Telecom operators run remote links on a single fibre to save the second strand. They need a plug-in optical transceiver (an SFP BiDi module) for the standard cages of switches and media converters. It sends and receives on the same fibre. A technician must be able to swap it by hand, without tools, while the host runs and the neighbouring modules stay in place. The fibre is always unplugged first. The housing must screen the electronics and be grounded to the cage near its mouth.

| Subject | Target or limit |
|---|---|
| Volume | 200,000 a year |
| Link | 155 Mbit/s over 10 km, 10 dB loss; sends at 1550 nm, receives at 1310 nm |
| Supply | 3.3 V, at most 1 W |
| Case temperature | 0 to 70 °C |
| Shell (INF-8074, SFF-8432) | 13.55 ±0.25 × 8.55 ±0.15 mm; 47.5 ±0.2 mm from cage stop to rear; cage inside 14 × 8.95 mm |
| Host connector | 20-pad card edge, 9.2 × 1.0 mm, underside 2.25 mm above the shell's underside, end 3.2 mm inside the rear; last 10.4 mm of shell open below |
| Post for the cage's spring tongue | on the centreline, 2.6 mm wide; front face 2.5 ±0.05 mm behind the stop; 0.45 to 0.65 mm proud when latched, flush or deeper when released |
| Fibre port | LC (IEC 61754-20); fibre face 9.9 ±0.1 mm behind the plug's catch |
| Pull withstood when latched | 90 N |
| Push on the card edge | 40 N |
| Pull to withdraw, released | at most 12.5 N |
| Finger effort to release | at most 10 N |
| Outside the cage, ready for use | at most 10 mm ahead of the stop, 14 mm wide, 14 mm high |
| Mass | at most 25 g |

**Design reasoning**

Positions run from the cage stop: x to the rear, y from the centreline toward the fibre port, z up from the shell's underside. Sizes are in mm.

## What the cage and the fibre demand

Three forces size the structure: 90 N on the latch post, 40 N on the card edge and 12.5 N on the handle. The cage fixes the post on the centreline, just behind the mouth, where the optics also want to be. That conflict sets the layout.

## Sharing the front between port and latch

**1. The port sits 3.125 off centre, and the other half of the nose is blank.** A central port loses twice.
- The LC port's floor lies at z 1.355. The post must rise at least 0.55 to clear, and its arm starts at z 0.25. That leaves 1.355 − 0.25 − 0.55 = 0.555 for the arm and the port's floor together.
- The receiver, with its leads, reaches 8.6 sideways from the fibre's axis. A central axis has 6.6 to the shell's inner wall; the offset one has 9.7 on the blank side.

The latch's arm therefore passes beside the port, and its spring works behind the blank half.

**2. One fibre is split by a filter at 45°, in a steel block.** A fibre coupler would need a coil of fibre, and even a 7.5 bend radius makes a loop 15 across in a shell 13.15 wide inside. The filter passes 1550 nm from the laser behind it and turns 1310 nm into the receiver at the side. A second filter guards the receiver. The fibre stub's inner face is cut at 8°, so that reflections miss the laser.

**3. The optics are aligned live, then welded.** A focus ring slides on the receptacle's neck for adjustment along the axis, and the block slides across the ring's face. The can leads stand 0.15 off the board's lands, which matches the 0.15 of sideways adjustment; solder fills what remains.

## Holding 90 N and letting go with a finger

**4. The latch is a rigid seesaw.** A tongue cut in the 0.2 sheet shell, with the post on it, would save a piece. But the pull acts about 0.38 below the sheet's middle: 90 × 0.38 = 34 N·mm on a section modulus of 2.6 × 0.2² / 6 = 0.017 mm³ gives about 2,000 MPa. The seesaw carries the pull through two 1.4 stubs into hooks on the body. The stubs lie at z −0.6, below the tongue's contact, so a pull turns the post further into the tongue.
- Each stub carries 45 N at about 0.73 from its root: 45 × 0.73 / 0.27 = 122 MPa. Zinc yields at about 220 MPa, of which about 165 MPa is left at 70 °C; a 1.2 stub would see 190 MPa.
- The latch goes in between the hooks and the bail's seats, through a gap of 1.55.
- The post is 0.55 high. The latch can sink 0.05 before it rests on the cover's floor, and a 0.65 post would then stand 0.70 proud.

**5. A wire bail works the latch and is the pull handle.** A rigid lever long enough to grip would pass the 10 limit in front. The bail folds up round the nose, and its legs clear the open port. A plugged fibre stands in its way, so the fibre has to come out first. Over a 90° swing, a 1.1 crank in the wire falls 0.61 at 2.9 from the latch's pivot, which rocks the latch about 12°. The post's face is 4.65 behind the pivot and rises 4.65 × sin 12° = 0.97, ending about 0.4 inside the shell.

**6. A coil returns the latch.** It is 7.0 free and 5.6 fitted; at about 1.5 N/mm it gives 2.1 N. With the crank 10° past dead centre, the same spring holds the bail open. Shut, the grip clicks behind a ridge that lifts it by 0.25.

## A shell that is also the grounding spring

**7. A cast frame carries everything, and a 0.2 steel sleeve closes it.** Cast side walls of 0.6 would leave 12.35 inside, too little for the 12.6 board, and would still need separate grounding springs. The sleeve leaves 13.15 and has the springs cut in it: six front fingers at the sides, six on top, and two arches behind them. The side fingers stand out 0.3 against a gap of 0.225 per side; the top ones stand up 0.45 to 0.55 against 0.4. Their free ends face the nose, so they trail on the way in.

**8. The sleeve's floor ends in a 50° ramp.** It lifts a low module into the cage, screens the board's underside and supports the card's shoulders with two horns.

## Keeping the card's push out of the optics

**9. The board hangs under rails of the frame.** One M1.6 screw clamps it, and two pillars in side notches key it against the 40 N. A beam stiffens the roof beside the optics.

**10. One strap clamp does three jobs.** It presses the receptacle's flange into its cradle, keeps the latch in its hooks and forms the port's floor. A single countersunk screw locates and holds it.

## Making 200,000 a year

- **Body, latch, retainer:** zinc die casting, nickel plated. The shapes need draft and clear pulls; the body also needs slides for the port and the hooks. Its threads are tapped after plating.
- **Cover:** half-hard stainless 304 strip in a progressive die; one thickness, inside bends of 0.3 or more.
- **Bail:** stainless spring wire on a wire former, with one bend radius of 1.2.
- **Grip:** PA6 moulded over both wire ends.
- **Receptacle, focus ring:** turned from stainless 304, which welds.
- **Optical block:** metal injection moulded stainless 304, with all bores along straight pulls.
- **Board:** four-layer FR4, 1.0 thick.
- **Label:** die-cut polyester.
- **Return spring:** coiled spring wire with closed ends.
- **Bought:** laser can, receiver can, two filters, fibre stub, split sleeve, two M1.6 screws.

## Order of assembly

1. Put the split sleeve on the stub, press the stub into the receptacle and slide on the focus ring.
2. Glue the filters into the block and weld on the laser can.
3. Light the laser, align, and weld the ring to receptacle and block.
4. Align and glue the receiver, then solder both cans to the board in a jig that holds board and receptacle as the body does.
5. Mould the grip on the bail, lay the bail in the empty body and stake its seats shut.
6. With the body upturned, fit the spring, latch, optics with board, retainer and both screws.
7. Stick on the label, slide the cover on from the rear and press in its two side tabs.
8. Calibrate and test.

## Verdict on each target

| Target | Verdict |
|---|---|
| Volume | Suited: every made piece has a series process |
| Link | To be tested; −14 dBm launched and −28 dBm received would give 14 dB |
| Power | To be tested; estimated at 0.7 W |
| Case 0 to 70 °C | To be tested; heat leaves only through shell and cage |
| Shell | Met nominally: 13.55 × 8.55, 47.5 long; the free fingers stand out to about 14.15 × 9.1 and flex in the cage |
| Card edge, opening below | Met in outline: 9.2 × 1.0, underside at 2.25, end 3.2 inside, 10.4 open; the 20 pads are left to the board's layout |
| Post position | Missed at worst: play puts the face at 2.45 to 2.60 before plating, which takes up part of it; the latch's play must shrink from 0.15 to well under the 0.10 allowed, centred on 2.5, and whether casting alone holds that has to be worked out |
| Post height | Met nominally: 0.55, and 0.60 with the latch sunk on the cover's floor; the spread of casting and plating has to be worked out against the 0.05 left |
| Post released | Met: about 0.4 inside |
| Fibre face | 9.9 with the flange on its rear wall, but missed at worst: the groove leaves 0.1 forward, the whole tolerance, before casting adds its spread; the groove must be narrower |
| 90 N latched | To be tested, hot as well; the stubs see 122 MPa, against about 165 MPa at 70 °C |
| 40 N push | To be tested; about 0.03 of movement is expected at the laser's leads, but about 0.1 if the board slips under its screw, since the pillars leave that gap; the clamping force that prevents this has to be worked out |
| 12.5 N withdrawal | To be tested, and missed in the tightest cage by the fingers' sum below |
| 10 N release | To be tested; about 6 N expected |
| Outside the cage | Met: 8.8 ahead, 13.6 wide, 12.6 high |
| Mass | Estimated at 19 g, to be weighed |
| Swap while the host runs | By hand and within the module's own width; not shown for the electronics, whose layout must stagger the pads, ground first, and limit the inrush |
| Screening and grounding | The fingers touch a nominal cage at its mouth; screening to be tested once their length is set |

Weak spots, both still open:
- **Grounding fingers.** In the smallest cage they may press with 40 N. At a friction of 0.3 that is 12 N of drag before the connector's own grip, and the outer top fingers may take a slight set. The fingers must be longer, and so softer, until drag and grip together stay below 12.5 N; the length has to be worked out, since on top the arches' slots start only 0.9 behind the fingers' own, and longer slits screen less.
- **Bail.** Forced past its open stop, the wire bends from about 10 N, no more than a finger may use. The stop must catch the legs instead of the crank.

The model that follows doesn't have four changes yet: the latch's smaller play, the longer fingers, the narrower flange groove and the bail's new stop. All hold up its release: the play decides whether the module stays in its cage, the fingers whether it comes out, the groove whether the fibre's face keeps within its tolerance, and the stop whether the bail keeps its shape.

design.py (build123d, millimetres) builds the pieces and their assembly, and ends with product, the parts list, where each made piece names the folder of its shop programs. Its other words: bodies: what moves as one, the first standing still; joins: how the copies of a body hold; joints: a tree, each at 0 in the pose drawn; holds_by: the pair that keeps a setting, or hand, or load; flexible: thin and springy; stops: copies that meet at the end of a range; followers: pushed along until they touch; springs: their two ends; order: each copy with the way it comes from, and how far; show: about six seconds of the product at work; stands: false if it is held, hung or bolted down; mounted: what a wall, door or bench holds; set: formed after fitting; bends: pressed aside as the other moves; part_of: the larger machine; in_place: wound, tied or threaded where it sits; yearly: how many are made in a year; spec: the ratings, loads, sizes and flows of such a product; turn: leaves its place by turning; tools: tool points with their payload.

FILE: design.py
"""Single-fibre SFP transceiver. x runs from the cage stop to the rear, z up from the shell's underside."""
from math import cos, dist, radians, sin, sqrt, tan

from build123d import *


# SFP module, INF-8074 and SFF-8432: shell, opening underneath, card edge and latch post
WIDTH, HEIGHT, LENGTH = 13.55, 8.55, 47.5
OPEN_X = LENGTH - 10.4
CARD_W, CARD_T, CARD_Z, CARD_END = 9.2, 1.0, 2.25, LENGTH - 3.2
POST_X, POST_L, POST_W, POST_H = 2.5, 2.65, 2.6, 0.55
TONGUE_X, TONGUE_W = -1.0, 5.4  # room for the lip of the cage's tongue

# LC receptacle, IEC 61754-20: port, ferrule's plane, catch, and the room for the plug's ears and lever
PORT, PORT_Y, AXIS_Z = 4.69, 6.25 / 2, 3.7
STUB_X, FERRULE_D = LENGTH - 41.1, 1.25
CATCH_X, PORT_END = STUB_X - 9.9, STUB_X - 1.2
EAR_W, LEDGE_Z, LEVER_W = 4.4, 6.9, 3.2
EAR_Z, EAR_END, LEVER_END = 7.75, -0.7, CATCH_X + 0.2

# Body
NOSE_X, NOSE_W, NOSE_Z, NOSE_TOP, NOSE_R = -7.6, 13.6, 0.65, 8.4, 0.3
SCOOP_AT, SCOOP_R = (-7.9, 8.3), 1.9
BLANK_HOLE, BLANK_DEPTH = 2.2, 3.0
TOP_Z, PAD_W, SHOULDER_X, SHOULDER_Z = 7.9, 10.3, 15.0, 7.55
COLLAR_X, COLLAR_Z = 3.0, 8.1
EASE, EASE_END = 0.1, 9.5  # room behind the cover's walls, so that they give with their fingers
FLOOR_Z, ROOF_Z, SEAT_Z, BULKHEAD_END = 0.25, 6.85, 3.15, 8.6
RAIL_X, RAIL_Y, END_WALL = 19.7, 5.6, 1.1
BEAM_Y, BEAM_Z, BEAM_END = -5.0, 4.3, 22.5  # stiffens the roof over the optics
PILLAR_AT, PILLAR = (34.1, 6.3), (1.8, 2.0)
SCREW_AT, SCREW_D, SCREW_HOLE, BOSS_D = (24.6, -2.3), 1.6, 1.8, 3.4
DRAFT, PORT_DRAFT, INSIDE_R, PLAY = 1.0, 0.5, 0.4, 0.15

# Cover. Its walls and its shield are bent further than they sit, so that it grips the body and presses the card on the rails.
SHEET, BEND_R, COVER_X, PRELOAD = 0.2, 0.3, 0.1, 1.5
SEAM, FLAP_X, FLAP_END = 0.5, 9.8, 14.3
LIP_X, LIP_Y, RELIEF, RELIEF_DEPTH = 16.2, 5.3, 0.5, 0.15
SKIRT_X, SKIRT_Z, STEP_X, STEP_Z, CORNER_R = 36.1, 0.8, 45.5, 3.5, 0.6
SHIELD_W, SHIELD_ANGLE, HORN_Y, HORN_L = 11.6, 50, 4.7, 0.7
NOTCH_GAP = 0.35  # round the latch post, which lifts clear of the floor and must drop back wherever the latch's play leaves it
SLIT, SLIT_X, FINGER_X, FINGER_R = 0.3, 2.3, 1.9, 1.0
SIDE_FINGER_Z, SIDE_FINGER_W, SIDE_RISE, TOP_FINGER_W = 1.4, 1.9, 0.3, 1.75
TOP_RISES = (0.55, 0.5, 0.45)  # from the seam, where the flap gives most, outward
ARCH_X, ARCH_ROOT, ARCH_Y, ARCH_W = 3.2, 8.6, 2.6, 1.5
ARCH_SLOT, ARCH_H, ARCH_R = 0.6, 0.6, 3.0
TAB_X, TAB_END, TAB_Z, TAB_W, TAB_IN = 17.4, 19.6, 5.15, 1.1, 0.5
SLOT_X, SLOT_L, SLOTS = 34.1, 1.7, ((0.75, 0.5), (2.3, 0.3))  # each slot's height and width
LABEL_X, LABEL_L, LABEL_W, LABEL_T, LABEL_R = 9.0, 37.0, 9.6, 0.1, 1.2

# Bail. Its grip clicks shut behind a ridge on the nose; the sprung latch holds it open, 10 degrees past dead centre.
WIRE, WIRE_R, SWING, LEAN = 1.0, 1.2, 90, 2
BAIL_X, BAIL_Y, BAIL_Z, BAIL_TOP, KNEE_Z = -5.4, 6.3, -0.1, (-4.5, 9.6), 8.4
CRANK, CRANK_ANGLE, CRANK_Y, JOURNAL_Y = 1.1, 22, 1.4, 3.0
LUG_X, LUG_END, LUG_Y, LUG_W, LUG_Z = -7.0, -3.9, 3.35, 1.95, -1.1
SEAT_MOUTH, SEAT_EAR = 0.6, (0.5, 0.33)
GRIP_L, GRIP_W, GRIP_R = 10.6, 2.2, 0.5
TIP_Y, TIP_SKEW = 0.3, 0.1  # the wire's ends stand out of line, so that the grip can't turn
RIDGE_L, RIDGE_R, DETENT = 2.8, 0.6, 0.25  # the wire loop springs up by DETENT, at 75 N/mm: about 6 N at the grip
RIDGE_Z = BAIL_Z + dist(BAIL_TOP, (BAIL_X, BAIL_Z)) - GRIP_W / 2 + DETENT - RIDGE_R
STOP_X = BAIL_X - CRANK * cos(radians(CRANK_ANGLE + SWING)) + WIRE / 2

# Latch and its spring. The pivot lies below the cage's tongue, so a pull on the module draws the post further in.
PIVOT_X, PIVOT_Z, STUB_D, ROCK, END_PLAY = -2.1, -0.6, 1.4, 14, 0.1
# Going in, the tongue drags the latch forward by its play: the post's face is set back and its edge broken, so that the tongue still drops over it
POST_FACE, POST_EDGE = POST_X + END_PLAY / 2, 0.1
HOOK_Y, HOOK_Z, JAW_X = 5.55, -1.85, -2.35
PLATE_TOP = BAIL_Z - CRANK * sin(radians(CRANK_ANGLE)) - WIRE / 2
PLATE_W, PLATE_T, NIB_L, NIB_Z = 6.2, 0.9, 0.6, -0.45
BAR_X, BAR_END, BAR_Z, BAR_TOP, BAR_Y = -2.85, -0.2, -1.35, 0.9, 5.4
ARM_Y, ARM_TOP, ARM_END, GUSSET = 0.6, 2.6, POST_X + POST_L, 1.2  # ARM_Y: its side toward the port
PADDLE_X, PADDLE_END, PADDLE_Y, PADDLE_TOP = 1.5, 4.2, -3.8, 1.3
SPRING_AT, SPRING_D, SPRING_WIRE, SPRING_FREE, PIP_D, PIP_H = (3.0, -2.6), 2.2, 0.3, 7.0, 1.4, 0.8

# Optics retainer: a strap clamp that bears on the receptacle's flange and on its own heel
CLAMP_AT, CLAMP_GAP, HEEL_Y, ROOM_KNEE = (6.8, -2.6), 0.1, -4.6, (0.7, 2.2)
SUNK_Z, SUNK_D, SUNK_L = 0.35, 3.0, 6  # its screw's head, and length

# Optics, along the fibre from the stub's face. Alignment moves the block by up to 0.3 along it and 0.15 across
NOZZLE_D, NOZZLE_L, FLANGE_D, FLANGE_L, NECK_D, NECK_END = 2.9, 4.0, 4.0, 1.0, 3.2, 3.5
MOUTH_D, MOUTH_L, ROOM_D, STUB_SEAT_D, STUB_SEAT_X, LEAD_IN = 1.35, 0.6, 1.8, 2.0, 1.5, 0.2
SLEEVE_D, SLEEVE_L, STUB_L, STUB_ANGLE = 1.62, 4.8, 4.0, 8
RING_D, RING_BORE, RING_L = 4.2, 3.25, 1.0
BLOCK_X, BLOCK_END, BLOCK_W, BLOCK_H = 3.8, 11.5, 5.6, 5.8
FILTER_X, FILTER_L, FILTER_W, GLASS_T, WELL_L, WELL_W = 6.8, 2.0, 1.6, 0.2, 2.0, 1.8
RECEIVER_Y, EPOXY, BLOCKER_Y, BLOCKER, BLOCKER_ROOM = -2.2, 0.1, -1.2, 2.2, 3.3
LENS_D, BEAM_D = 1.5, 1.0
LASER = dict(cap_d=3.55, cap_l=2.3, lens_l=2.3, header_d=5.6, header_l=1.2, circle=2.0, angles=(45, 135, 225, 315), lead_l=3.9)  # TO-56
RECEIVER = dict(cap_d=4.7, cap_l=2.2, lens_l=1.85, header_d=5.4, header_l=0.8, circle=2.54, angles=(30, 90, 150, 235, 305), lead_l=3.3)  # TO-46

# The cans' leads, formed to J-STD-001: straight at the glass, and bent round their own diameter. The solder's gap takes up the alignment
LEAD_D, LEAD_STRAIGHT, LEAD_R, LEAD_ANGLE, SOLDER_GAP = 0.4, 0.8, 0.6, 60, 0.15

# Circuit board
BOARD_W, BOARD_X, BOARD_END, BOARD_R = 12.6, 21.2, CARD_END - 6.7, 0.5
WING_X, WING_Y, BAY_X, BAY_Y, BAY_CORNER = 10.8, -4.0, 16.4, -0.2, 1.4

SPINE_W = WIDTH - 2 * SHEET
PORT_FLOOR = AXIS_Z - PORT / 2
CARD_TOP = CARD_Z + CARD_T
LIFT = PLATE_T - PLATE_TOP
SIDES = (1, -1)
FROM_LEFT, FROM_BELOW = (Align.MIN, Align.CENTER), (Align.CENTER, Align.MIN)
STANDING, HANGING = (Align.CENTER, Align.CENTER, Align.MIN), (Align.CENTER, Align.CENTER, Align.MAX)

# Centre lines of the sprung strips, from root to tip: x, and how far they stand out of their wall
SIDE_FINGER_LINE, *TOP_FINGER_LINES = ([(SLIT_X, 0), (FINGER_X, 0), (FINGER_X - sqrt((FINGER_X - COVER_X) ** 2 - rise ** 2), rise)] for rise in (SIDE_RISE, *TOP_RISES))
ARCH_LINE = [(ARCH_ROOT, 0), (ARCH_ROOT - 0.7, 0), (ARCH_X + 2.7, ARCH_H), (ARCH_X + ARCH_SLOT, 0.05)]
TAB_LINE = [(TAB_X, 0), (TAB_X + 0.4, 0), (TAB_END, -TAB_IN)]
SHIELD_RISE = CARD_Z - SHEET / 2 * (1 + cos(radians(SHIELD_ANGLE)))
SHIELD_X = OPEN_X - SHIELD_RISE / tan(radians(SHIELD_ANGLE))
FLOOR_END = SHIELD_X - (BEND_R + SHEET) * tan(radians(SHIELD_ANGLE / 2))
SHIELD_LINE = [(FLOOR_END, 0), (SHIELD_X, 0), (OPEN_X, SHIELD_RISE)]
SIDE_FINGERS = [SIDE_FINGER_Z + k * (SIDE_FINGER_W + SLIT) for k in range(3)]
TOP_FINGERS = [SEAM / 2 + k * (TOP_FINGER_W + SLIT) for k in range(3)]

# Start, end and diameter of the receptacle's nozzle, flange and neck where they lie in the cradle
CRADLE = [(PORT_END - 0.1, STUB_X, NOZZLE_D), (STUB_X - 0.1, STUB_X + FLANGE_L, FLANGE_D), (STUB_X + FLANGE_L, BULKHEAD_END + 0.3, NECK_D)]

# Tapped holes in the body, each from its clamping face through the roof
TAPPED = [(*SCREW_AT, CARD_TOP), (*CLAMP_AT, SEAT_Z)]


def side(y):
    """The x-z plane at y; it extrudes toward -y."""
    return Plane.XZ.offset(-y)


def span(u0, u1, v0, v1):
    """A rectangle by its limits."""
    with BuildSketch(mode=Mode.PRIVATE) as face:
        with Locations(((u0 + u1) / 2, (v0 + v1) / 2)):
            Rectangle(abs(u1 - u0), abs(v1 - v0))
    return face.sketch


def strip(line, radius, thickness=SHEET, at=0):
    """The section of a strip that is bent along a centre line."""
    with BuildSketch(mode=Mode.PRIVATE) as section:
        with BuildLine():
            FilletPolyline([(u, at + v) for u, v in line], radius=radius)
        trace(line_width=thickness)
    return section.sketch


def post_outline(gap=0.0):
    """The latch post from below: a blunt triangle that points to the rear."""
    x0, knee, x1, half = POST_FACE - gap, POST_X + 0.9, POST_X + POST_L + gap, POST_W / 2 + gap
    return [(x0, -half), (knee, -half), (x1, -0.3 - gap), (x1, 0.3 + gap), (knee, half), (x0, half)]


def swept_by_latch(z, y):
    """What lies beyond y and rises above z when the latch rocks to its stop."""
    with BuildPart(mode=Mode.PRIVATE) as room:
        with Locations(Pos(PIVOT_X, y, PIVOT_Z) * Rot(0, ROCK, 0) * Pos(0, 0, z - PIVOT_Z)):
            Box(WIDTH, WIDTH, HEIGHT, align=Align.MIN)
    return room.part


def port_core():
    """The room that the front slide leaves: the LC port's mouth with its ledges, and the blank side's hole."""
    with BuildPart(mode=Mode.PRIVATE) as core:
        with BuildSketch(Plane.YZ.offset(CATCH_X)):
            with Locations((PORT_Y, AXIS_Z)):
                Rectangle(PORT, PORT)
                Rectangle(EAR_W, LEDGE_Z - AXIS_Z, align=FROM_BELOW)
                Rectangle(LEVER_W, NOSE_TOP - AXIS_Z, align=FROM_BELOW)
        extrude(amount=CATCH_X - NOSE_X, dir=(-1, 0, 0), taper=-PORT_DRAFT)
        with BuildSketch(Plane.XY.offset(LEDGE_Z)):
            add(span(CATCH_X, LEVER_END, PORT_Y - LEVER_W / 2, PORT_Y + LEVER_W / 2))
        extrude(amount=NOSE_TOP - LEDGE_Z)
        with BuildSketch(Plane.YZ.offset(NOSE_X)):
            with Locations((-PORT_Y, AXIS_Z)):
                Circle(BLANK_HOLE / 2)
        extrude(amount=BLANK_DEPTH, taper=2 * DRAFT)
    return core.part


def make_body(seats_staked=True):
    """The bail's two seats are cast open, with ears that are rolled over the wire once it lies in them."""
    foot = SPINE_W / 2 - ROOF_Z * tan(radians(DRAFT))
    wall_y = PORT_Y + PORT / 2
    with BuildPart() as body:
        # Spine inside the cover: neck, optics bay, board rails, and the roof over the host's connector
        with BuildSketch(Plane.XZ):
            Polygon((0, FLOOR_Z), (BULKHEAD_END, FLOOR_Z), (BULKHEAD_END + 0.15, ROOF_Z), (RAIL_X - 0.06, ROOF_Z), (RAIL_X, CARD_TOP),
                    (OPEN_X - 0.1, CARD_TOP), (OPEN_X, ROOF_Z), (LENGTH, ROOF_Z), (LENGTH, TOP_Z), (0, TOP_Z), align=None)
        extrude(amount=SPINE_W / 2, both=True)
        with BuildSketch(Plane.XY.offset(CARD_TOP)):
            add(span(RAIL_X - 1, OPEN_X - END_WALL, -RAIL_Y, RAIL_Y))
            fillet(vertices().group_by(Axis.X)[-1], 0.5)
        extrude(amount=ROOF_Z - CARD_TOP, taper=DRAFT, mode=Mode.SUBTRACT)
        with BuildSketch(Plane.XY.offset(CARD_TOP)):
            add(span(OPEN_X - 2, OPEN_X, 0.5 - RAIL_Y, RAIL_Y - 0.5))
        extrude(amount=0.3, mode=Mode.SUBTRACT)
        # Pillars that key the board and carry the cover's floor, and the screw boss
        with BuildSketch(Plane.XY.offset(FLOOR_Z)):
            with Locations(*[(PILLAR_AT[0], s * PILLAR_AT[1]) for s in SIDES]):
                RectangleRounded(*PILLAR, 0.45)
        extrude(amount=ROOF_Z - FLOOR_Z, taper=-DRAFT)
        with Locations((*SCREW_AT, CARD_TOP)):
            Cone(BOSS_D / 2, BOSS_D / 2 + 0.1, ROOF_Z - CARD_TOP, align=STANDING)
        fillet([e for e in edges().filter_by_position(Axis.Z, ROOF_Z - 0.01, ROOF_Z + 0.01) if RAIL_X < e.center().X < OPEN_X - 1 and abs(e.center().Y) < RAIL_Y], INSIDE_R)
        # Beam from the bulkhead to the near rail, with a pocket for the cover's tab
        with BuildSketch(Plane.XY.offset(BEAM_Z)):
            add(span(BULKHEAD_END, BEAM_END, -SPINE_W / 2, BEAM_Y))
            add(span(TAB_X - SLIT, RAIL_X, -WIDTH, TAB_IN + 0.05 - SPINE_W / 2), mode=Mode.SUBTRACT)
        extrude(amount=ROOF_Z - BEAM_Z, taper=-DRAFT)
        with BuildSketch(Plane.XY.offset(TAB_Z + TAB_W / 2 + SLIT)):
            add(span(TAB_X - SLIT, RAIL_X, -SPINE_W / 2, BEAM_Y))
        extrude(amount=TOP_Z - TAB_Z - TAB_W / 2 - SLIT)
        # The cover's walls bear on the roof's edges, whose rear corners lead it on
        half = [(foot - 0.25, FLOOR_Z), (foot, FLOOR_Z + 0.25), (SPINE_W / 2, ROOF_Z), (SPINE_W / 2, TOP_Z)]
        with BuildPart(mode=Mode.INTERSECT):
            for x, ease in ((0, EASE), (EASE_END, 0)):
                with BuildSketch(Plane.YZ.offset(x)):
                    Polygon(*[(y - ease, z) for y, z in half], *[(ease - y, z) for y, z in half[::-1]], align=None)
                extrude(amount=LENGTH - x)
        chamfer(edges().filter_by(Axis.Z).group_by(Axis.X)[-1], 0.4)
        # Shoulders under the cover's lips, and the collar under its front fingers
        with BuildSketch(Plane.XY.offset(SHOULDER_Z)):
            add([span(SHOULDER_X, LENGTH, s * PAD_W / 2, s * WIDTH) for s in SIDES])
        extrude(amount=1, mode=Mode.SUBTRACT)
        with BuildSketch(Plane.YZ):
            with Locations((0, TOP_Z)):
                Trapezoid(SPINE_W - 2 * EASE, COLLAR_Z - TOP_Z, 55, align=FROM_BELOW)
        extrude(amount=COLLAR_X)
        # Nose, with a finger scoop under the bail; its lower edge clears the wire's bends
        with BuildSketch(Plane.YZ):
            add(span(-NOSE_W / 2, NOSE_W / 2, NOSE_Z, NOSE_TOP))
            fillet(vertices().group_by(Axis.Y)[-1], NOSE_R)
        extrude(amount=NOSE_X)
        chamfer(edges().group_by(Axis.X)[0].sort_by(Axis.Z)[0], NOSE_R)
        with BuildSketch(Plane.XZ):
            with Locations(SCOOP_AT):
                Circle(SCOOP_R)
            add(span(NOSE_X, SCOOP_AT[0] + SCOOP_R, SCOOP_AT[1], HEIGHT))
        extrude(amount=WIDTH, both=True, mode=Mode.SUBTRACT)
        # Detent ridge under the grip
        with Locations((BAIL_X, 0, RIDGE_Z)):
            Cylinder(RIDGE_R, RIDGE_L, rotation=(90, 0, 0))
        # Hooks for the latch's stubs; their backs are the module's stop
        with BuildSketch(side(NOSE_W / 2), side(-HOOK_Y)):
            add(span(JAW_X, 0, HOOK_Z, NOSE_Z))
            fillet(vertices().group_by(Axis.Y)[0].sort_by(Axis.X)[-1], 1.2)
            fillet(vertices().group_by(Axis.X)[0].sort_by(Axis.Y)[0], 0.4)
            with Locations((PIVOT_X - 1 + (END_PLAY - PLAY) / 2, PIVOT_Z + 0.05)):
                SlotCenterToCenter(2, STUB_D + PLAY, mode=Mode.SUBTRACT)
        extrude(amount=NOSE_W / 2 - HOOK_Y)
        # Seats that hold the bail all round, and the rib that stops its crank
        with BuildSketch(side(LUG_Y + LUG_W), side(-LUG_Y)):
            add(span(LUG_X, LUG_END, LUG_Z, NOSE_Z))
            fillet(vertices().group_by(Axis.Y)[0], 0.3)
            if not seats_staked:
                with Locations((BAIL_X, LUG_Z)):
                    Rectangle(WIRE + PLAY + 2 * SEAT_EAR[0], 2 * SEAT_EAR[1])
            with Locations((BAIL_X, BAIL_Z - 0.05)):
                Circle((WIRE + PLAY) / 2, mode=Mode.SUBTRACT)
                Rectangle(SEAT_MOUTH if seats_staked else WIRE + PLAY, 2, align=(Align.CENTER, Align.MAX), mode=Mode.SUBTRACT)
        extrude(amount=LUG_W)
        with BuildSketch(Plane.XZ):
            Polygon((STOP_X - 0.3, NOSE_Z), (STOP_X, LUG_Z), (LUG_END, LUG_Z), (LUG_END, NOSE_Z), align=None)
        extrude(amount=LUG_Y, both=True)
        # LC port: behind its ledges it is cored from below, as is the blank side
        add(port_core(), mode=Mode.SUBTRACT)
        for end, width, top in ((PORT_END, PORT, PORT_FLOOR + PORT), (PORT_END, EAR_W, LEDGE_Z), (EAR_END, PORT, EAR_Z)):
            with BuildSketch(Plane.XY.offset(top)):
                add(span(CATCH_X, end, PORT_Y - width / 2, PORT_Y + width / 2))
            extrude(amount=top - SEAT_Z, dir=(0, 0, -1), taper=-PORT_DRAFT, mode=Mode.SUBTRACT)
        with BuildSketch(Plane.XY.offset(SEAT_Z)):
            add(span(CATCH_X, PORT_END, -wall_y, PORT - wall_y))
            fillet(vertices(), 2 * INSIDE_R)
        extrude(amount=LEDGE_Z - SEAT_Z, taper=2 * DRAFT, mode=Mode.SUBTRACT)
        fillet(edges(Select.LAST).group_by(Axis.Z)[-1], INSIDE_R)
        # The spring's pip, and room for latch and retainer
        with Locations((*SPRING_AT, LEDGE_Z)):
            Cone(PIP_D / 2 - 0.1, PIP_D / 2, 2 * PIP_H, align=HANGING)
        with BuildSketch(Plane.XY.offset(SEAT_Z)):
            add(span(CATCH_X - 0.03, BULKHEAD_END + 1, -wall_y - 0.03, wall_y + 0.03))
        extrude(amount=SEAT_Z - FLOOR_Z, dir=(0, 0, -1), taper=-PORT_DRAFT, mode=Mode.SUBTRACT)
        # Cradle: nozzle and neck are pressed into their seats, and the flange lies on its groove's rear wall
        for (x0, x1, d), room in zip(CRADLE, (0, 0.2, 0)):
            with BuildSketch(Plane.YZ.offset(x0)):
                with Locations((PORT_Y, AXIS_Z + (d + room) / 2)):
                    SlotOverall(2 * d, d + room + 0.05, rotation=90, align=(Align.MAX, Align.CENTER))
            extrude(amount=x1 - x0, mode=Mode.SUBTRACT)
        # M1.6 for the screws of board and retainer
        for x, y, z in TAPPED:
            with Locations((x, y, TOP_Z)):
                Hole(SCREW_D / 2, TOP_Z - z)
    return body.part

def make_cover(tabs_set=True):
    """A sleeve that slides on from the rear; its two side tabs are then pressed in ahead of the body's rails."""
    outer_r, wall, top = BEND_R + SHEET, (WIDTH - SHEET) / 2, HEIGHT - SHEET / 2
    with BuildPart() as cover:
        # One half of the sleeve
        with BuildSketch(Plane.YZ.offset(COVER_X)):
            with Locations((0, HEIGHT / 2)):
                RectangleRounded(WIDTH, HEIGHT, outer_r)
                RectangleRounded(WIDTH - 2 * SHEET, HEIGHT - 2 * SHEET, BEND_R, mode=Mode.SUBTRACT)
            add(span(0, WIDTH, 0, HEIGHT), mode=Mode.INTERSECT)
        extrude(amount=LENGTH - COVER_X)
        # Top: seam, slanted flap, label window, and the slot round the arched finger
        with BuildSketch(Plane.XY.offset(HEIGHT)):
            lip = LIP_Y + outer_r
            Polygon((0, 0), (LENGTH, 0), (LENGTH, lip), (LIP_X, lip), (LIP_X, lip + RELIEF_DEPTH), (LIP_X - RELIEF, lip + RELIEF_DEPTH), (LIP_X - RELIEF, LIP_Y),
                    (FLAP_END, LIP_Y), (FLAP_X, SEAM / 2), (0, SEAM / 2), align=None)
            with Locations((ARCH_X, ARCH_Y)):
                RectangleRounded(ARCH_ROOT - ARCH_X, ARCH_W + 2 * ARCH_SLOT, 0.5, align=FROM_LEFT)
            with Locations(*[(ARCH_ROOT - 0.5, ARCH_Y + s * (ARCH_W + ARCH_SLOT) / 2) for s in SIDES]):
                SlotCenterToCenter(1, ARCH_SLOT)
        extrude(amount=-SHEET, mode=Mode.SUBTRACT)
        with BuildSketch(Plane.YZ.offset(LIP_X)):
            add(strip([(lip + 0.1, top), (LIP_Y + SHEET / 2, top), (LIP_Y + SHEET / 2, SHOULDER_Z)], BEND_R + SHEET / 2))
        extrude(amount=LENGTH - LIP_X)
        # Side: stepped tail, whose skirt runs out in a ramp, two slots, the tab's window, and room for the front fingers
        with BuildSketch(Plane.XZ):
            Polygon((FLOOR_END, -1), (LENGTH + 1, -1), (LENGTH + 1, STEP_Z + 1), (LENGTH, STEP_Z + 1), (LENGTH, STEP_Z), (STEP_X, STEP_Z),
                    (STEP_X, SKIRT_Z), (SKIRT_X, SKIRT_Z), (FLOOR_END, SHEET), align=None)
            fillet([v for v in vertices() if STEP_X <= v.X <= LENGTH and SKIRT_Z <= v.Y <= STEP_Z], CORNER_R)
            for z, width in SLOTS:
                with Locations((SLOT_X, z)):
                    RectangleRounded(SLOT_L, width, 0.1)
            add(span(TAB_X, TAB_END + SLIT, TAB_Z - TAB_W / 2 - SLIT, TAB_Z + TAB_W / 2 + SLIT))
            add(span(0, SLIT_X, SIDE_FINGER_Z - SLIT, HEIGHT))
        extrude(amount=-WIDTH, mode=Mode.SUBTRACT)
        # Fingers that ground the shell to the cage, and the locking tab
        with BuildSketch(*[Plane.XY.offset(z) for z in SIDE_FINGERS]):
            add(strip(SIDE_FINGER_LINE, FINGER_R, at=wall))
        extrude(amount=SIDE_FINGER_W)
        for y, line in zip(TOP_FINGERS, TOP_FINGER_LINES):
            with BuildSketch(side(y + TOP_FINGER_W)):
                add(strip(line, FINGER_R, at=top))
            extrude(amount=TOP_FINGER_W)
        with BuildSketch(side(ARCH_Y + ARCH_W / 2)):
            add(strip(ARCH_LINE, ARCH_R, at=top))
        extrude(amount=ARCH_W)
        with BuildSketch(Plane.XY.offset(TAB_Z - TAB_W / 2)):
            add(strip(TAB_LINE, FINGER_R, at=wall) if tabs_set else span(TAB_X, TAB_END, wall - SHEET / 2, wall + SHEET / 2))
        extrude(amount=TAB_W)
        mirror(about=Plane.XZ)
        # Floor: the shield, a ramp into the cage whose two horns carry the card's bare shoulders, and the latch post's notch
        with BuildSketch(Plane.XZ):
            add(strip(SHIELD_LINE, BEND_R + SHEET / 2, at=SHEET / 2))
        extrude(amount=SHIELD_W / 2, both=True)
        with Locations(Pos(OPEN_X, 0, SHEET / 2 + SHIELD_RISE) * Rot(0, -SHIELD_ANGLE, 0)):
            Box(2 * HORN_L, 2 * HORN_Y, 2 * SHEET, mode=Mode.SUBTRACT)
        with BuildSketch():
            Polygon(*post_outline(NOTCH_GAP), align=None)
            add(span(0, POST_X, -POST_W / 2 - NOTCH_GAP, POST_W / 2 + NOTCH_GAP))
        extrude(amount=SHEET, mode=Mode.SUBTRACT)
    return cover.part


def make_latch():
    """A seesaw: the bail's crank presses the plate down, and the post rises into the shell."""
    low = PLATE_TOP - PLATE_T
    with BuildPart() as latch:
        # Plate, with a nib in front and a recess under the body's stop rib
        with BuildSketch(Plane.XZ):
            add([span(NOSE_X, TONGUE_X, low, PLATE_TOP), span(NOSE_X, NOSE_X + NIB_L, low, NIB_Z), span(BAR_X, TONGUE_X, low, BAR_Z)])
            fillet(vertices().group_by(Axis.X)[0], 0.3)
            chamfer(vertices().group_by(Axis.X)[-1].sort_by(Axis.Y)[0], 0.5)
            add(span(STOP_X - 0.2, BAR_X, LUG_Z - PLAY, PLATE_TOP), mode=Mode.SUBTRACT)
        extrude(amount=PLATE_W / 2, both=True)
        # Cross bar and stubs, relieved for the cage's tongue
        with BuildSketch(Plane.XZ):
            Polygon((BAR_X, BAR_Z), (BAR_END, BAR_Z), (BAR_END, BAR_TOP), (PIVOT_X, BAR_TOP), (BAR_X, FLOOR_Z), align=None)
        extrude(amount=BAR_Y, both=True)
        with Locations((PIVOT_X, 0, PIVOT_Z)):
            Cylinder(STUB_D / 2, NOSE_W - 0.2, rotation=(90, 0, 0))
        with BuildSketch(Plane.XY.offset(FLOOR_Z)):
            with Locations((TONGUE_X, 0)):
                RectangleRounded(2, TONGUE_W, 0.5, align=FROM_LEFT)
        extrude(amount=BAR_Z - FLOOR_Z, mode=Mode.SUBTRACT)
        # Rear arm, with a paddle on the blank side that seats the spring and that the retainer keeps from sliding forward
        with BuildSketch(side(ARM_Y)):
            Polygon((PIVOT_X, FLOOR_Z), (ARM_END, FLOOR_Z), (ARM_END, ARM_TOP), (TONGUE_X, ARM_TOP), (PIVOT_X, BAR_TOP), align=None)
        extrude(amount=ARM_Y + POST_W / 2)
        with BuildSketch(Plane.XY.offset(FLOOR_Z)):
            add(span(PADDLE_X, PADDLE_END, PADDLE_Y, 0))
            fillet(vertices().group_by(Axis.Y)[0], INSIDE_R)
        extrude(amount=PADDLE_TOP - FLOOR_Z)
        with Locations((*SPRING_AT, PADDLE_TOP)):
            Cone(PIP_D / 2, PIP_D / 2 - 0.1, PIP_H, align=STANDING)
        with BuildSketch(Plane.XY.offset(FLOOR_Z)):
            Polygon((BAR_END, ARM_Y), (BAR_END + GUSSET, ARM_Y), (BAR_END, ARM_Y + GUSSET), align=None)
        extrude(amount=BAR_TOP - FLOOR_Z)
        # SFP latch post, with its lead-in ramp
        with BuildSketch(Plane.XY.offset(-POST_H)):
            Polygon(*post_outline(), align=None)
        extrude(amount=FLOOR_Z + POST_H)
        fillet([e for e in edges().filter_by(Axis.Y) if dist((e.center().X, e.center().Z), (POST_FACE, FLOOR_Z)) < 0.01 and e.center().Y < ARM_Y], FLOOR_Z)
        with BuildSketch(Plane.XZ):
            Polygon((POST_X + 1, -POST_H), (ARM_END, -POST_H), (ARM_END, 0.1), align=None)
            Polygon((POST_FACE, -POST_H), (POST_FACE + POST_EDGE, -POST_H), (POST_FACE, POST_EDGE - POST_H), align=None)
        extrude(amount=POST_W, both=True, mode=Mode.SUBTRACT)
        # The arm stops on the wall between the ports, and nothing rises through the port's floor
        add([swept_by_latch(SEAT_Z, -POST_W / 2), swept_by_latch(PORT_FLOOR, ARM_Y)], mode=Mode.SUBTRACT)
    return latch.part


def make_optics_retainer():
    """Clamps the receptacle in its cradle, keeps the latch in its hooks and gives the port its floor. The screw's cone locates it"""
    half, top, front = PORT_Y + PORT / 2 - 0.05, SEAT_Z - CLAMP_GAP, 0.1
    slot_end, stop_x, room_x = PORT_END + 0.1, PADDLE_X - END_PLAY, PADDLE_END + PLAY
    with BuildPart() as retainer:
        with BuildSketch(Plane.XY.offset(FLOOR_Z)):
            add(span(front, BULKHEAD_END, -half, half))
            add(span(0, slot_end, -POST_W / 2 - PLAY, ARM_Y + GUSSET), mode=Mode.SUBTRACT)
        extrude(amount=top - FLOOR_Z)
        with BuildSketch(Plane.XY.offset(top)):
            add(span(slot_end, BULKHEAD_END, -half, HEEL_Y))
        extrude(amount=CLAMP_GAP)
        # The port's floor, with a lead-in for the plug
        with BuildSketch(Plane.XZ):
            Polygon((front, PORT_FLOOR - 0.3), (front + 0.8, PORT_FLOOR), (slot_end, PORT_FLOOR), (slot_end, SEAT_Z), (front, SEAT_Z), align=None)
        extrude(amount=-half, mode=Mode.SUBTRACT)
        # Room for paddle and spring; its front follows the paddle as the latch rocks
        with BuildSketch(Plane.XZ):
            Polygon((stop_x, FLOOR_Z), (room_x, FLOOR_Z), (room_x, top), (ROOM_KNEE[0], top), ROOM_KNEE, align=None)
        extrude(amount=PLAY - PADDLE_Y, mode=Mode.SUBTRACT)
        # Saddle: it bears on the flange, and clears nozzle and neck
        for (x0, x1, d), room in zip(CRADLE, (0.2, 0, 0.2)):
            with BuildSketch(Plane.YZ.offset(x0 - 0.05)):
                with Locations((PORT_Y, AXIS_Z - (d + room) / 2)):
                    Circle(d / 2 + PLAY, align=FROM_BELOW)
            extrude(amount=x1 - x0 + 2 * END_PLAY, mode=Mode.SUBTRACT)
        with Locations(Pos(*CLAMP_AT, FLOOR_Z) * Rot(180, 0, 0)):
            CounterSinkHole(SCREW_HOLE / 2, SUNK_D / 2 + SUNK_Z - FLOOR_Z, counter_sink_angle=90)
    return retainer.part


def make_return_spring():
    """A coil on the blank side, between the pips of body and latch"""
    with BuildPart() as spring:
        with BuildSketch():
            Circle(SPRING_D / 2)
            Circle(SPRING_D / 2 - SPRING_WIRE, mode=Mode.SUBTRACT)
        extrude(amount=LEDGE_Z - PADDLE_TOP)
    return spring.part


def bail_corners():
    """The wire's corners about its hinge, from one end inside the grip round to the other. The legs lean, and stop on the scoop's edge."""
    top = (BAIL_TOP[0] - BAIL_X, BAIL_TOP[1] - BAIL_Z)
    leg = [(NOSE_X - WIRE / 2 - BAIL_X + (z - SCOOP_AT[1] + SCOOP_R) * tan(radians(LEAN)), BAIL_Y, z - BAIL_Z) for z in (KNEE_Z, BAIL_Z)]
    half = [(top[0] + TIP_SKEW, TIP_Y, top[1] + TIP_SKEW), (top[0], BAIL_Y, top[1]), *leg, (0, BAIL_Y, 0), (0, JOURNAL_Y, 0),
            (-CRANK * cos(radians(CRANK_ANGLE)), CRANK_Y, -CRANK * sin(radians(CRANK_ANGLE)))]
    return half + [(x, -y, z) for x, y, z in half[::-1]]


def make_bail():
    with BuildPart() as bail:
        with BuildLine() as path:
            wire = FilletPolyline(bail_corners(), radius=WIRE_R)
        with BuildSketch(Plane(wire @ 0, z_dir=wire % 0)):
            Circle(WIRE / 2)
        sweep(path=path.wire())
    return bail.part


def bail_in_grip():
    """The bail as it lies in the grip's mould."""
    return Pos(BAIL_X - BAIL_TOP[0], 0, BAIL_Z - BAIL_TOP[1]) * make_bail()


def make_grip_sleeve():
    """Moulded over both ends of the bail's wire. Its round belly rides over the nose's ridge."""
    with BuildPart() as grip:
        with BuildSketch(Plane.XZ):
            Rectangle(GRIP_W, GRIP_W / 2, align=FROM_BELOW)
            fillet(vertices().group_by(Axis.Y)[-1], GRIP_R)
            Circle(GRIP_W / 2)
        extrude(amount=GRIP_L / 2, both=True)
        add(bail_in_grip(), mode=Mode.SUBTRACT)
    return grip.part


def make_label():
    with BuildPart() as label:
        with BuildSketch():
            RectangleRounded(LABEL_L, LABEL_W, LABEL_R, align=FROM_LEFT)
        extrude(amount=LABEL_T)
    return label.part


def board_outline():
    """Corners of the board: a wing beside the optics, a notch for each pillar, and the SFP card edge."""
    x0, x1, y = PILLAR_AT[0] - PILLAR[0] / 2 - PLAY, PILLAR_AT[0] + PILLAR[0] / 2 + PLAY, PILLAR_AT[1] - PILLAR[1] / 2 - PLAY
    half = [(x0, BOARD_W / 2), (x0, y), (x1, y), (x1, BOARD_W / 2), (BOARD_END, BOARD_W / 2), (BOARD_END, CARD_W / 2), (CARD_END, CARD_W / 2)]
    front = [(BOARD_X, BOARD_W / 2), (BOARD_X, BAY_Y), (BAY_X, BAY_Y), (BAY_X, WING_Y + BAY_CORNER), (BAY_X - BAY_CORNER, WING_Y),
             (WING_X, WING_Y), (WING_X, -BOARD_W / 2)]
    return [(x, -y) for x, y in half] + half[::-1] + front


def make_circuit_board():
    with BuildPart() as board:
        with BuildSketch():
            Polygon(*board_outline(), align=None)
            fillet([v for v in vertices() if not (v.X > BOARD_X and abs(v.Y) > BOARD_W / 2 - 0.1)], BOARD_R)
            with Locations(SCREW_AT):
                Circle(SCREW_HOLE / 2, mode=Mode.SUBTRACT)
        extrude(amount=CARD_T)
    return board.part


def make_screw():
    """ISO 7045 M1.6 x 5, fitted with thread locker."""
    with BuildPart() as screw:
        with BuildSketch(Plane.XZ):
            Polygon((0, -5), (SCREW_D / 2, -5), (SCREW_D / 2, 0), (1.6, 0), (1.6, 0.6), (1.0, 1.3), (0, 1.3), align=None)
        revolve(axis=Axis.Z)
    return screw.part


def make_sunk_screw():
    """ISO 7046 M1.6 x 6, fitted with thread locker."""
    with BuildPart() as screw:
        with BuildSketch(Plane.XZ):
            Polygon((0, -SUNK_L), (SCREW_D / 2, -SUNK_L), (SCREW_D / 2, (SCREW_D - SUNK_D) / 2), (SUNK_D / 2, 0), (0, 0), align=None)
        revolve(axis=Axis.Z)
    return screw.part


def make_receptacle():
    """Takes the LC ferrule; its flange lies in the body's cradle."""
    with BuildPart() as receptacle:
        with BuildSketch():
            add([span(-NOZZLE_L, 0, 0, NOZZLE_D / 2), span(0, FLANGE_L, 0, FLANGE_D / 2), span(0, NECK_END, 0, NECK_D / 2)])
            add([span(-NOZZLE_L, 0, 0, MOUTH_D / 2), span(MOUTH_L - NOZZLE_L, NECK_END, 0, ROOM_D / 2),
                 span(STUB_SEAT_X, NECK_END, 0, STUB_SEAT_D / 2)], mode=Mode.SUBTRACT)
            chamfer(vertices().group_by(Axis.X)[0], LEAD_IN)
        revolve(axis=Axis.X)
    return receptacle.part


def make_focus_ring():
    with BuildPart() as ring:
        with BuildSketch():
            add(span(-RING_L, 0, RING_BORE / 2, RING_D / 2))
        revolve(axis=Axis.X)
    return ring.part


def filter_well():
    """The room in the optical block's side: seats for the receiver, the blocking filter and, at 45 degrees, the wavelength filter."""
    x0, x1, seat = FILTER_X - WELL_L / 2, FILTER_X + WELL_L / 2, GLASS_T / sin(radians(45))
    with BuildPart(mode=Mode.PRIVATE) as well:
        for y, d in ((RECEIVER_Y, RECEIVER["cap_d"] + 2 * PLAY), (BLOCKER_Y, BLOCKER_ROOM)):
            with BuildSketch(side(y)):
                with Locations((FILTER_X, 0)):
                    Circle(d / 2)
            extrude(amount=y + BLOCK_W / 2)
        with BuildSketch():
            Polygon((x0, BLOCKER_Y), (x1, BLOCKER_Y), (x1, seat - WELL_L / 2), (x0, seat + WELL_L / 2), align=None)
        extrude(amount=WELL_W / 2, both=True)
    return well.part


def make_optical_block():
    """Fibre in front, laser behind, receiver in the side."""
    cap_x, lens_r = BLOCK_END - LASER["cap_l"] - 0.1, (LENS_D + 0.1) / 2
    with BuildPart() as block:
        with BuildSketch(Plane.YZ.offset(BLOCK_X)):
            RectangleRounded(BLOCK_W, BLOCK_H, 0.3)
        extrude(amount=BLOCK_END - BLOCK_X)
        with BuildSketch():
            add([span(BLOCK_X, FILTER_X - WELL_L / 2, 0, lens_r), span(BLOCK_X, BLOCK_END, 0, BEAM_D / 2),
                 span(cap_x - 0.8, BLOCK_END, 0, lens_r), span(cap_x, BLOCK_END, 0, (LASER["cap_d"] + 0.1) / 2)])
        revolve(axis=Axis.X, mode=Mode.SUBTRACT)
        add(filter_well(), mode=Mode.SUBTRACT)
    return block.part


def to_can(cap_d, cap_l, lens_l, header_d, header_l, circle, angles, lead_l):
    """A TO can that looks toward -x from its header's face, with its leads formed to straddle the board."""
    with BuildPart() as can:
        with BuildSketch():
            add([span(-cap_l, 0, 0, cap_d / 2), span(0, header_l, 0, header_d / 2)])
        revolve(axis=Axis.X)
        with Locations((-lens_l, 0, 0)):
            Sphere(LENS_D / 2)
        for angle in angles:
            y, z = circle / 2 * cos(radians(angle)), circle / 2 * sin(radians(angle))
            land = CARD_Z + CARD_T / 2 - AXIS_Z + (1 if z > 0 else -1) * (CARD_T / 2 + SOLDER_GAP + LEAD_D / 2)
            knee = header_l + LEAD_STRAIGHT + LEAD_R * tan(radians(LEAD_ANGLE / 2))
            heel = knee + (z - land) / tan(radians(LEAD_ANGLE))
            with BuildLine() as lead:
                FilletPolyline((header_l, y, z), (knee, y, z), (heel, y, land), (header_l + lead_l, y, land), radius=LEAD_R)
            with BuildSketch(Plane.YZ.offset(header_l)):
                with Locations((y, z)):
                    Circle(LEAD_D / 2)
            sweep(path=lead.wire())
    return can.part


def make_laser_can():
    return to_can(**LASER)


def make_receiver_can():
    return to_can(**RECEIVER)


def make_fibre_stub():
    """A ferrule in its steel collar. Its inner face is angled, so that nothing is reflected into the laser."""
    with BuildPart() as stub:
        with BuildSketch():
            add([span(0, STUB_L, 0, FERRULE_D / 2), span(STUB_SEAT_X, NECK_END, 0, STUB_SEAT_D / 2 + 0.01)])
        revolve(axis=Axis.X)
        split(bisect_by=Plane.YZ.rotated((0, STUB_ANGLE, 0)).offset(STUB_L - 0.15), keep=Keep.BOTTOM)
    return stub.part


def make_split_sleeve():
    with BuildPart() as sleeve:
        with BuildSketch(Plane.YZ):
            Circle(SLEEVE_D / 2)
            Circle(FERRULE_D / 2 - 0.005, mode=Mode.SUBTRACT)
            Rectangle(0.15, SLEEVE_D, align=FROM_BELOW, mode=Mode.SUBTRACT)
        extrude(amount=-SLEEVE_L)
    return sleeve.part


def make_filter(length, width):
    with BuildPart() as glass:
        Box(length, GLASS_T, width, align=(Align.CENTER, Align.MIN, Align.CENTER))
    return glass.part

if __name__ == "__main__":
    shell = Pos(0, 0, LIFT)
    optics = shell * Pos(STUB_X, PORT_Y, AXIS_Z)
    assembly = Compound(children=[
        shell * make_body(),  # Body-1
        shell * make_cover(),  # Cover-1
        shell * Pos(LABEL_X, 0, TOP_Z) * make_label(),  # Label-1
        shell * make_latch(),  # Latch-1
        shell * Pos(*SPRING_AT, PADDLE_TOP) * make_return_spring(),  # Return spring-1
        shell * make_optics_retainer(),  # Optics retainer-1
        shell * Pos(BAIL_X, 0, BAIL_Z) * make_bail(),  # Bail-1
        shell * Pos(BAIL_TOP[0], 0, BAIL_TOP[1]) * make_grip_sleeve(),  # Grip sleeve-1
        shell * Pos(0, 0, CARD_Z) * make_circuit_board(),  # Circuit board-1
        shell * Pos(*SCREW_AT, CARD_Z) * Rot(180, 0, 0) * make_screw(),  # Board screw-1
        shell * Pos(*CLAMP_AT, SUNK_Z) * Rot(180, 0, 0) * make_sunk_screw(),  # Retainer screw-1
        optics * make_receptacle(),  # Receptacle-1
        optics * make_fibre_stub(),  # Fibre stub-1
        optics * Pos(STUB_SEAT_X, 0, 0) * make_split_sleeve(),  # Split sleeve-1
        optics * Pos(BLOCK_X, 0, 0) * make_focus_ring(),  # Focus ring-1
        optics * make_optical_block(),  # Optical block-1
        optics * Pos(FILTER_X, 0, 0) * Rot(0, 0, -45) * make_filter(FILTER_L, FILTER_W),  # Wavelength filter-1
        optics * Pos(FILTER_X, BLOCKER_Y - GLASS_T, 0) * make_filter(BLOCKER, BLOCKER),  # Blocking filter-1
        optics * Pos(BLOCK_END, 0, 0) * make_laser_can(),  # Laser can-1
        optics * Pos(FILTER_X, RECEIVER_Y - EPOXY - RECEIVER["cap_l"], 0) * Rot(0, 0, -90) * make_receiver_can(),  # Receiver can-1
    ])

FRONT, REAR, BELOW, ABOVE, NEAR = [-1, 0, 0], [1, 0, 0], [0, 0, -1], [0, 0, 1], [0, -1, 0]
product = {
    "name": "SFP BiDi fibre transceiver module",
    "yearly": 200000,
    "part_of": "network switch",
    "stands": False,
    "mounted": ["Cover-1"],
    "pieces": {
        "Body": {"folder": "body", "material": "zinc", "finish": "nickel", "set": True,
                 "threads": [{"male": False, "d": SCREW_D, "pitch": 0.35, "from": [x, y, z], "to": [x, y, TOP_Z]} for x, y, z in TAPPED]},
        "Cover": {"folder": "cover", "material": "stainless steel 304", "finish": "stainless steel", "set": True},
        "Label": {"folder": "label", "material": "PET", "finish": "white plastic"},
        "Latch": {"folder": "latch", "material": "zinc", "finish": "nickel"},
        "Return spring": {"folder": "return_spring", "material": "stainless spring steel 301", "finish": "stainless steel"},
        "Optics retainer": {"folder": "optics_retainer", "material": "zinc", "finish": "nickel"},
        "Bail": {"folder": "bail", "material": "stainless spring steel 301", "finish": "stainless steel"},
        # A thin nylon skin on the wire, with which it springs over the ridge
        "Grip sleeve": {"folder": "grip_sleeve", "material": "PA6", "finish": "#d9de2b plastic", "flexible": True},
        "Circuit board": {"folder": "circuit_board", "material": "FR4", "finish": "green plastic"},
        "Receptacle": {"folder": "receptacle", "material": "stainless steel 304", "finish": "stainless steel"},
        "Focus ring": {"folder": "focus_ring", "material": "stainless steel 304", "finish": "stainless steel"},
        "Optical block": {"folder": "optical_block", "material": "stainless steel 304", "finish": "stainless steel"},
        "Board screw": {"bought": "ISO7045 M1.6x5"},
        "Retainer screw": {"bought": "countersunk screw ISO 7046 M1.6 x 6", "material": "steel", "finish": "zinc steel", "grams": 0.1,
                           "threads": [{"male": True, "d": SCREW_D, "pitch": 0.35, "from": [0, 0, -1], "to": [0, 0, -SUNK_L]}]},
        "Fibre stub": {"bought": "LC single-mode fibre stub, zirconia ferrule 1.25 x 4 in a steel collar, inner face polished at 8 deg", "material": "zirconia", "finish": "white ceramic", "grams": 0.06},
        "Split sleeve": {"bought": "LC split sleeve, zirconia 1.62 x 4.8", "material": "zirconia", "finish": "white ceramic", "grams": 0.02},
        "Wavelength filter": {"bought": "WDM filter 45 deg, passes 1550 nm, reflects 1310 nm, 2 x 1.6 x 0.2", "material": "glass", "finish": "clear", "grams": 0.002},
        "Blocking filter": {"bought": "band-pass filter 1310 nm, 2.2 x 2.2 x 0.2", "material": "glass", "finish": "clear", "grams": 0.002},
        "Laser can": {"bought": "TO-56 laser diode 1550 nm with monitor diode, lens focus 7.5 from the header, 1.2 V 0.04 W", "material": "steel", "finish": "gold", "grams": 0.35},
        "Receiver can": {"bought": "TO-46 InGaAs photodiode with preamplifier, 155 Mbit/s, 3.3 V 0.08 W", "material": "steel", "finish": "gold", "grams": 0.3},
    },
    "bodies": {"frame": ["Body-1"], "bail": ["Bail-1", "Grip sleeve-1"], "latch": ["Latch-1"]},
    "joins": [
        # The cover's two side tabs, pressed in ahead of the rails
        ["Cover-1", "Body-1", "stake"],
        ["Label-1", "Body-1", "glue"],
        ["Grip sleeve-1", "Bail-1", "overmould"],
        # The slit sleeve grips by its own spring
        ["Split sleeve-1", "Fibre stub-1", "press"],
        ["Fibre stub-1", "Receptacle-1", "press"],
        # Laser spot welds, made while the optics are held in alignment
        ["Focus ring-1", "Receptacle-1", "weld"],
        ["Focus ring-1", "Optical block-1", "weld"],
        ["Laser can-1", "Optical block-1", "weld"],
        ["Wavelength filter-1", "Optical block-1", "glue"],
        ["Blocking filter-1", "Optical block-1", "glue"],
        # The epoxy insulates the receiver's case from the housing
        ["Receiver can-1", "Optical block-1", "glue"],
        # Soldered in a jig that holds receptacle and board as the body does, so that the screws leave the leads unstrained
        ["Laser can-1", "Circuit board-1", "solder"],
        ["Receiver can-1", "Circuit board-1", "solder"],
    ],
    "joints": [
        {"name": "bail", "type": "hinge", "on": "frame", "moves": "bail", "at": [BAIL_X, 0, BAIL_Z + LIFT], "axis": NEAR, "range": [0, SWING],
         "holds_by": ["Grip sleeve-1", "Body-1"]},
        # The bail rocks the latch by 12 degrees; the rest is overtravel
        {"name": "latch", "type": "hinge", "on": "frame", "moves": "latch", "at": [PIVOT_X, 0, PIVOT_Z + LIFT], "axis": NEAR, "range": [0, ROCK]},
    ],
    "stops": [{"joint": "bail", "at": 0, "between": ["Bail-1", "Body-1"]}, {"joint": "bail", "at": SWING, "between": ["Bail-1", "Body-1"]},
              {"joint": "latch", "at": ROCK, "between": ["Latch-1", "Body-1"]}],
    "followers": [{"joint": "latch", "between": ["Latch-1", "Bail-1"], "toward": -1}],
    # The ridge presses the grip aside; the wire loop inside it is the spring
    "bends": [["Grip sleeve-1", "Body-1"]],
    "springs": [{"copy": "Return spring-1", "from": ["latch", [*SPRING_AT, PADDLE_TOP + LIFT]], "to": ["frame", [*SPRING_AT, LEDGE_Z + LIFT]]}],
    "order": [
        {"group": "receptacle", "steps": [
            {"group": "stub", "steps": [{"put": ["Fibre stub-1"]}, {"put": ["Split sleeve-1"], "from": FRONT, "travel": 4}]},
            {"put": ["Receptacle-1"]},
            {"put": ["@stub"], "from": REAR, "travel": 9},
            # The ring still slides here; both its seams are welded once the lit laser is aligned
            {"put": ["Focus ring-1"], "from": REAR, "travel": 4}]},
        {"group": "optics", "steps": [
            {"put": ["Optical block-1"]},
            {"put": ["Wavelength filter-1"], "from": NEAR, "travel": 6},
            {"put": ["Blocking filter-1"], "from": NEAR, "travel": 6},
            {"put": ["Laser can-1"], "from": REAR, "travel": 5},
            {"put": ["@receptacle"], "from": FRONT, "travel": 4},
            {"put": ["Receiver can-1"], "from": NEAR, "travel": 4},
            {"put": ["Circuit board-1"], "from": REAR, "travel": 14}]},
        # The grip is moulded on the wire
        {"group": "bail", "steps": [{"put": ["Bail-1"]}, {"put": ["Grip sleeve-1"], "in_place": "poured"}]},
        {"put": ["Body-1"]},
        # The seats are staked shut over the wire while the body is still empty
        {"put": ["@bail"], "turn": {"at": [BAIL_X, 0, BAIL_Z + LIFT], "axis": NEAR, "angle": 80}, "from": BELOW, "travel": 6},
        {"put": ["Return spring-1"], "from": BELOW, "travel": 10},
        {"put": ["Latch-1"], "path": [[JAW_X - PIVOT_X - STUB_D / 2 - 0.05, 0, 0], [0, 0, -6]]},
        {"put": ["@optics"], "from": BELOW, "travel": 12},
        {"put": ["Optics retainer-1"], "from": BELOW, "travel": 8},
        {"put": ["Retainer screw-1"], "from": BELOW, "travel": 10},
        {"put": ["Board screw-1"], "from": BELOW, "travel": 10},
        {"put": ["Label-1"], "from": ABOVE, "travel": 5},
        {"put": ["Cover-1"], "from": REAR, "travel": 50},
    ],
    "show": [{"move": {"bail": SWING}, "seconds": 2}, {"move": {"bail": 0}, "seconds": 1.5}, {"move": {"bail": SWING}, "seconds": 1.5}, {"move": {"bail": 0}, "seconds": 1}],
    "spec": {
        "mates": [["Cover-1", "SFP module"], ["Body-1", "LC adapter"]],
        "swap": {"pull": FRONT, "grip": "Grip sleeve-1", "release": "bail", "tools": False},
        "size": [56.5, 13.9, 12.6], "grams": 19, "volts": 3.3, "watts": 0.7,
        "work": [{"drive": "bail", "by": "finger", "out": "latch", "travel": 12}],
        "loads": [{"on": "Latch-1", "newtons": 90, "way": REAR, "at": [POST_FACE, 0, LIFT - POST_H / 2]},
                  {"on": "Grip sleeve-1", "newtons": 12.5, "way": ABOVE},
                  {"on": "Circuit board-1", "newtons": 40, "way": FRONT, "at": [CARD_END, 0, LIFT + CARD_Z + CARD_T / 2]}],
    },
}
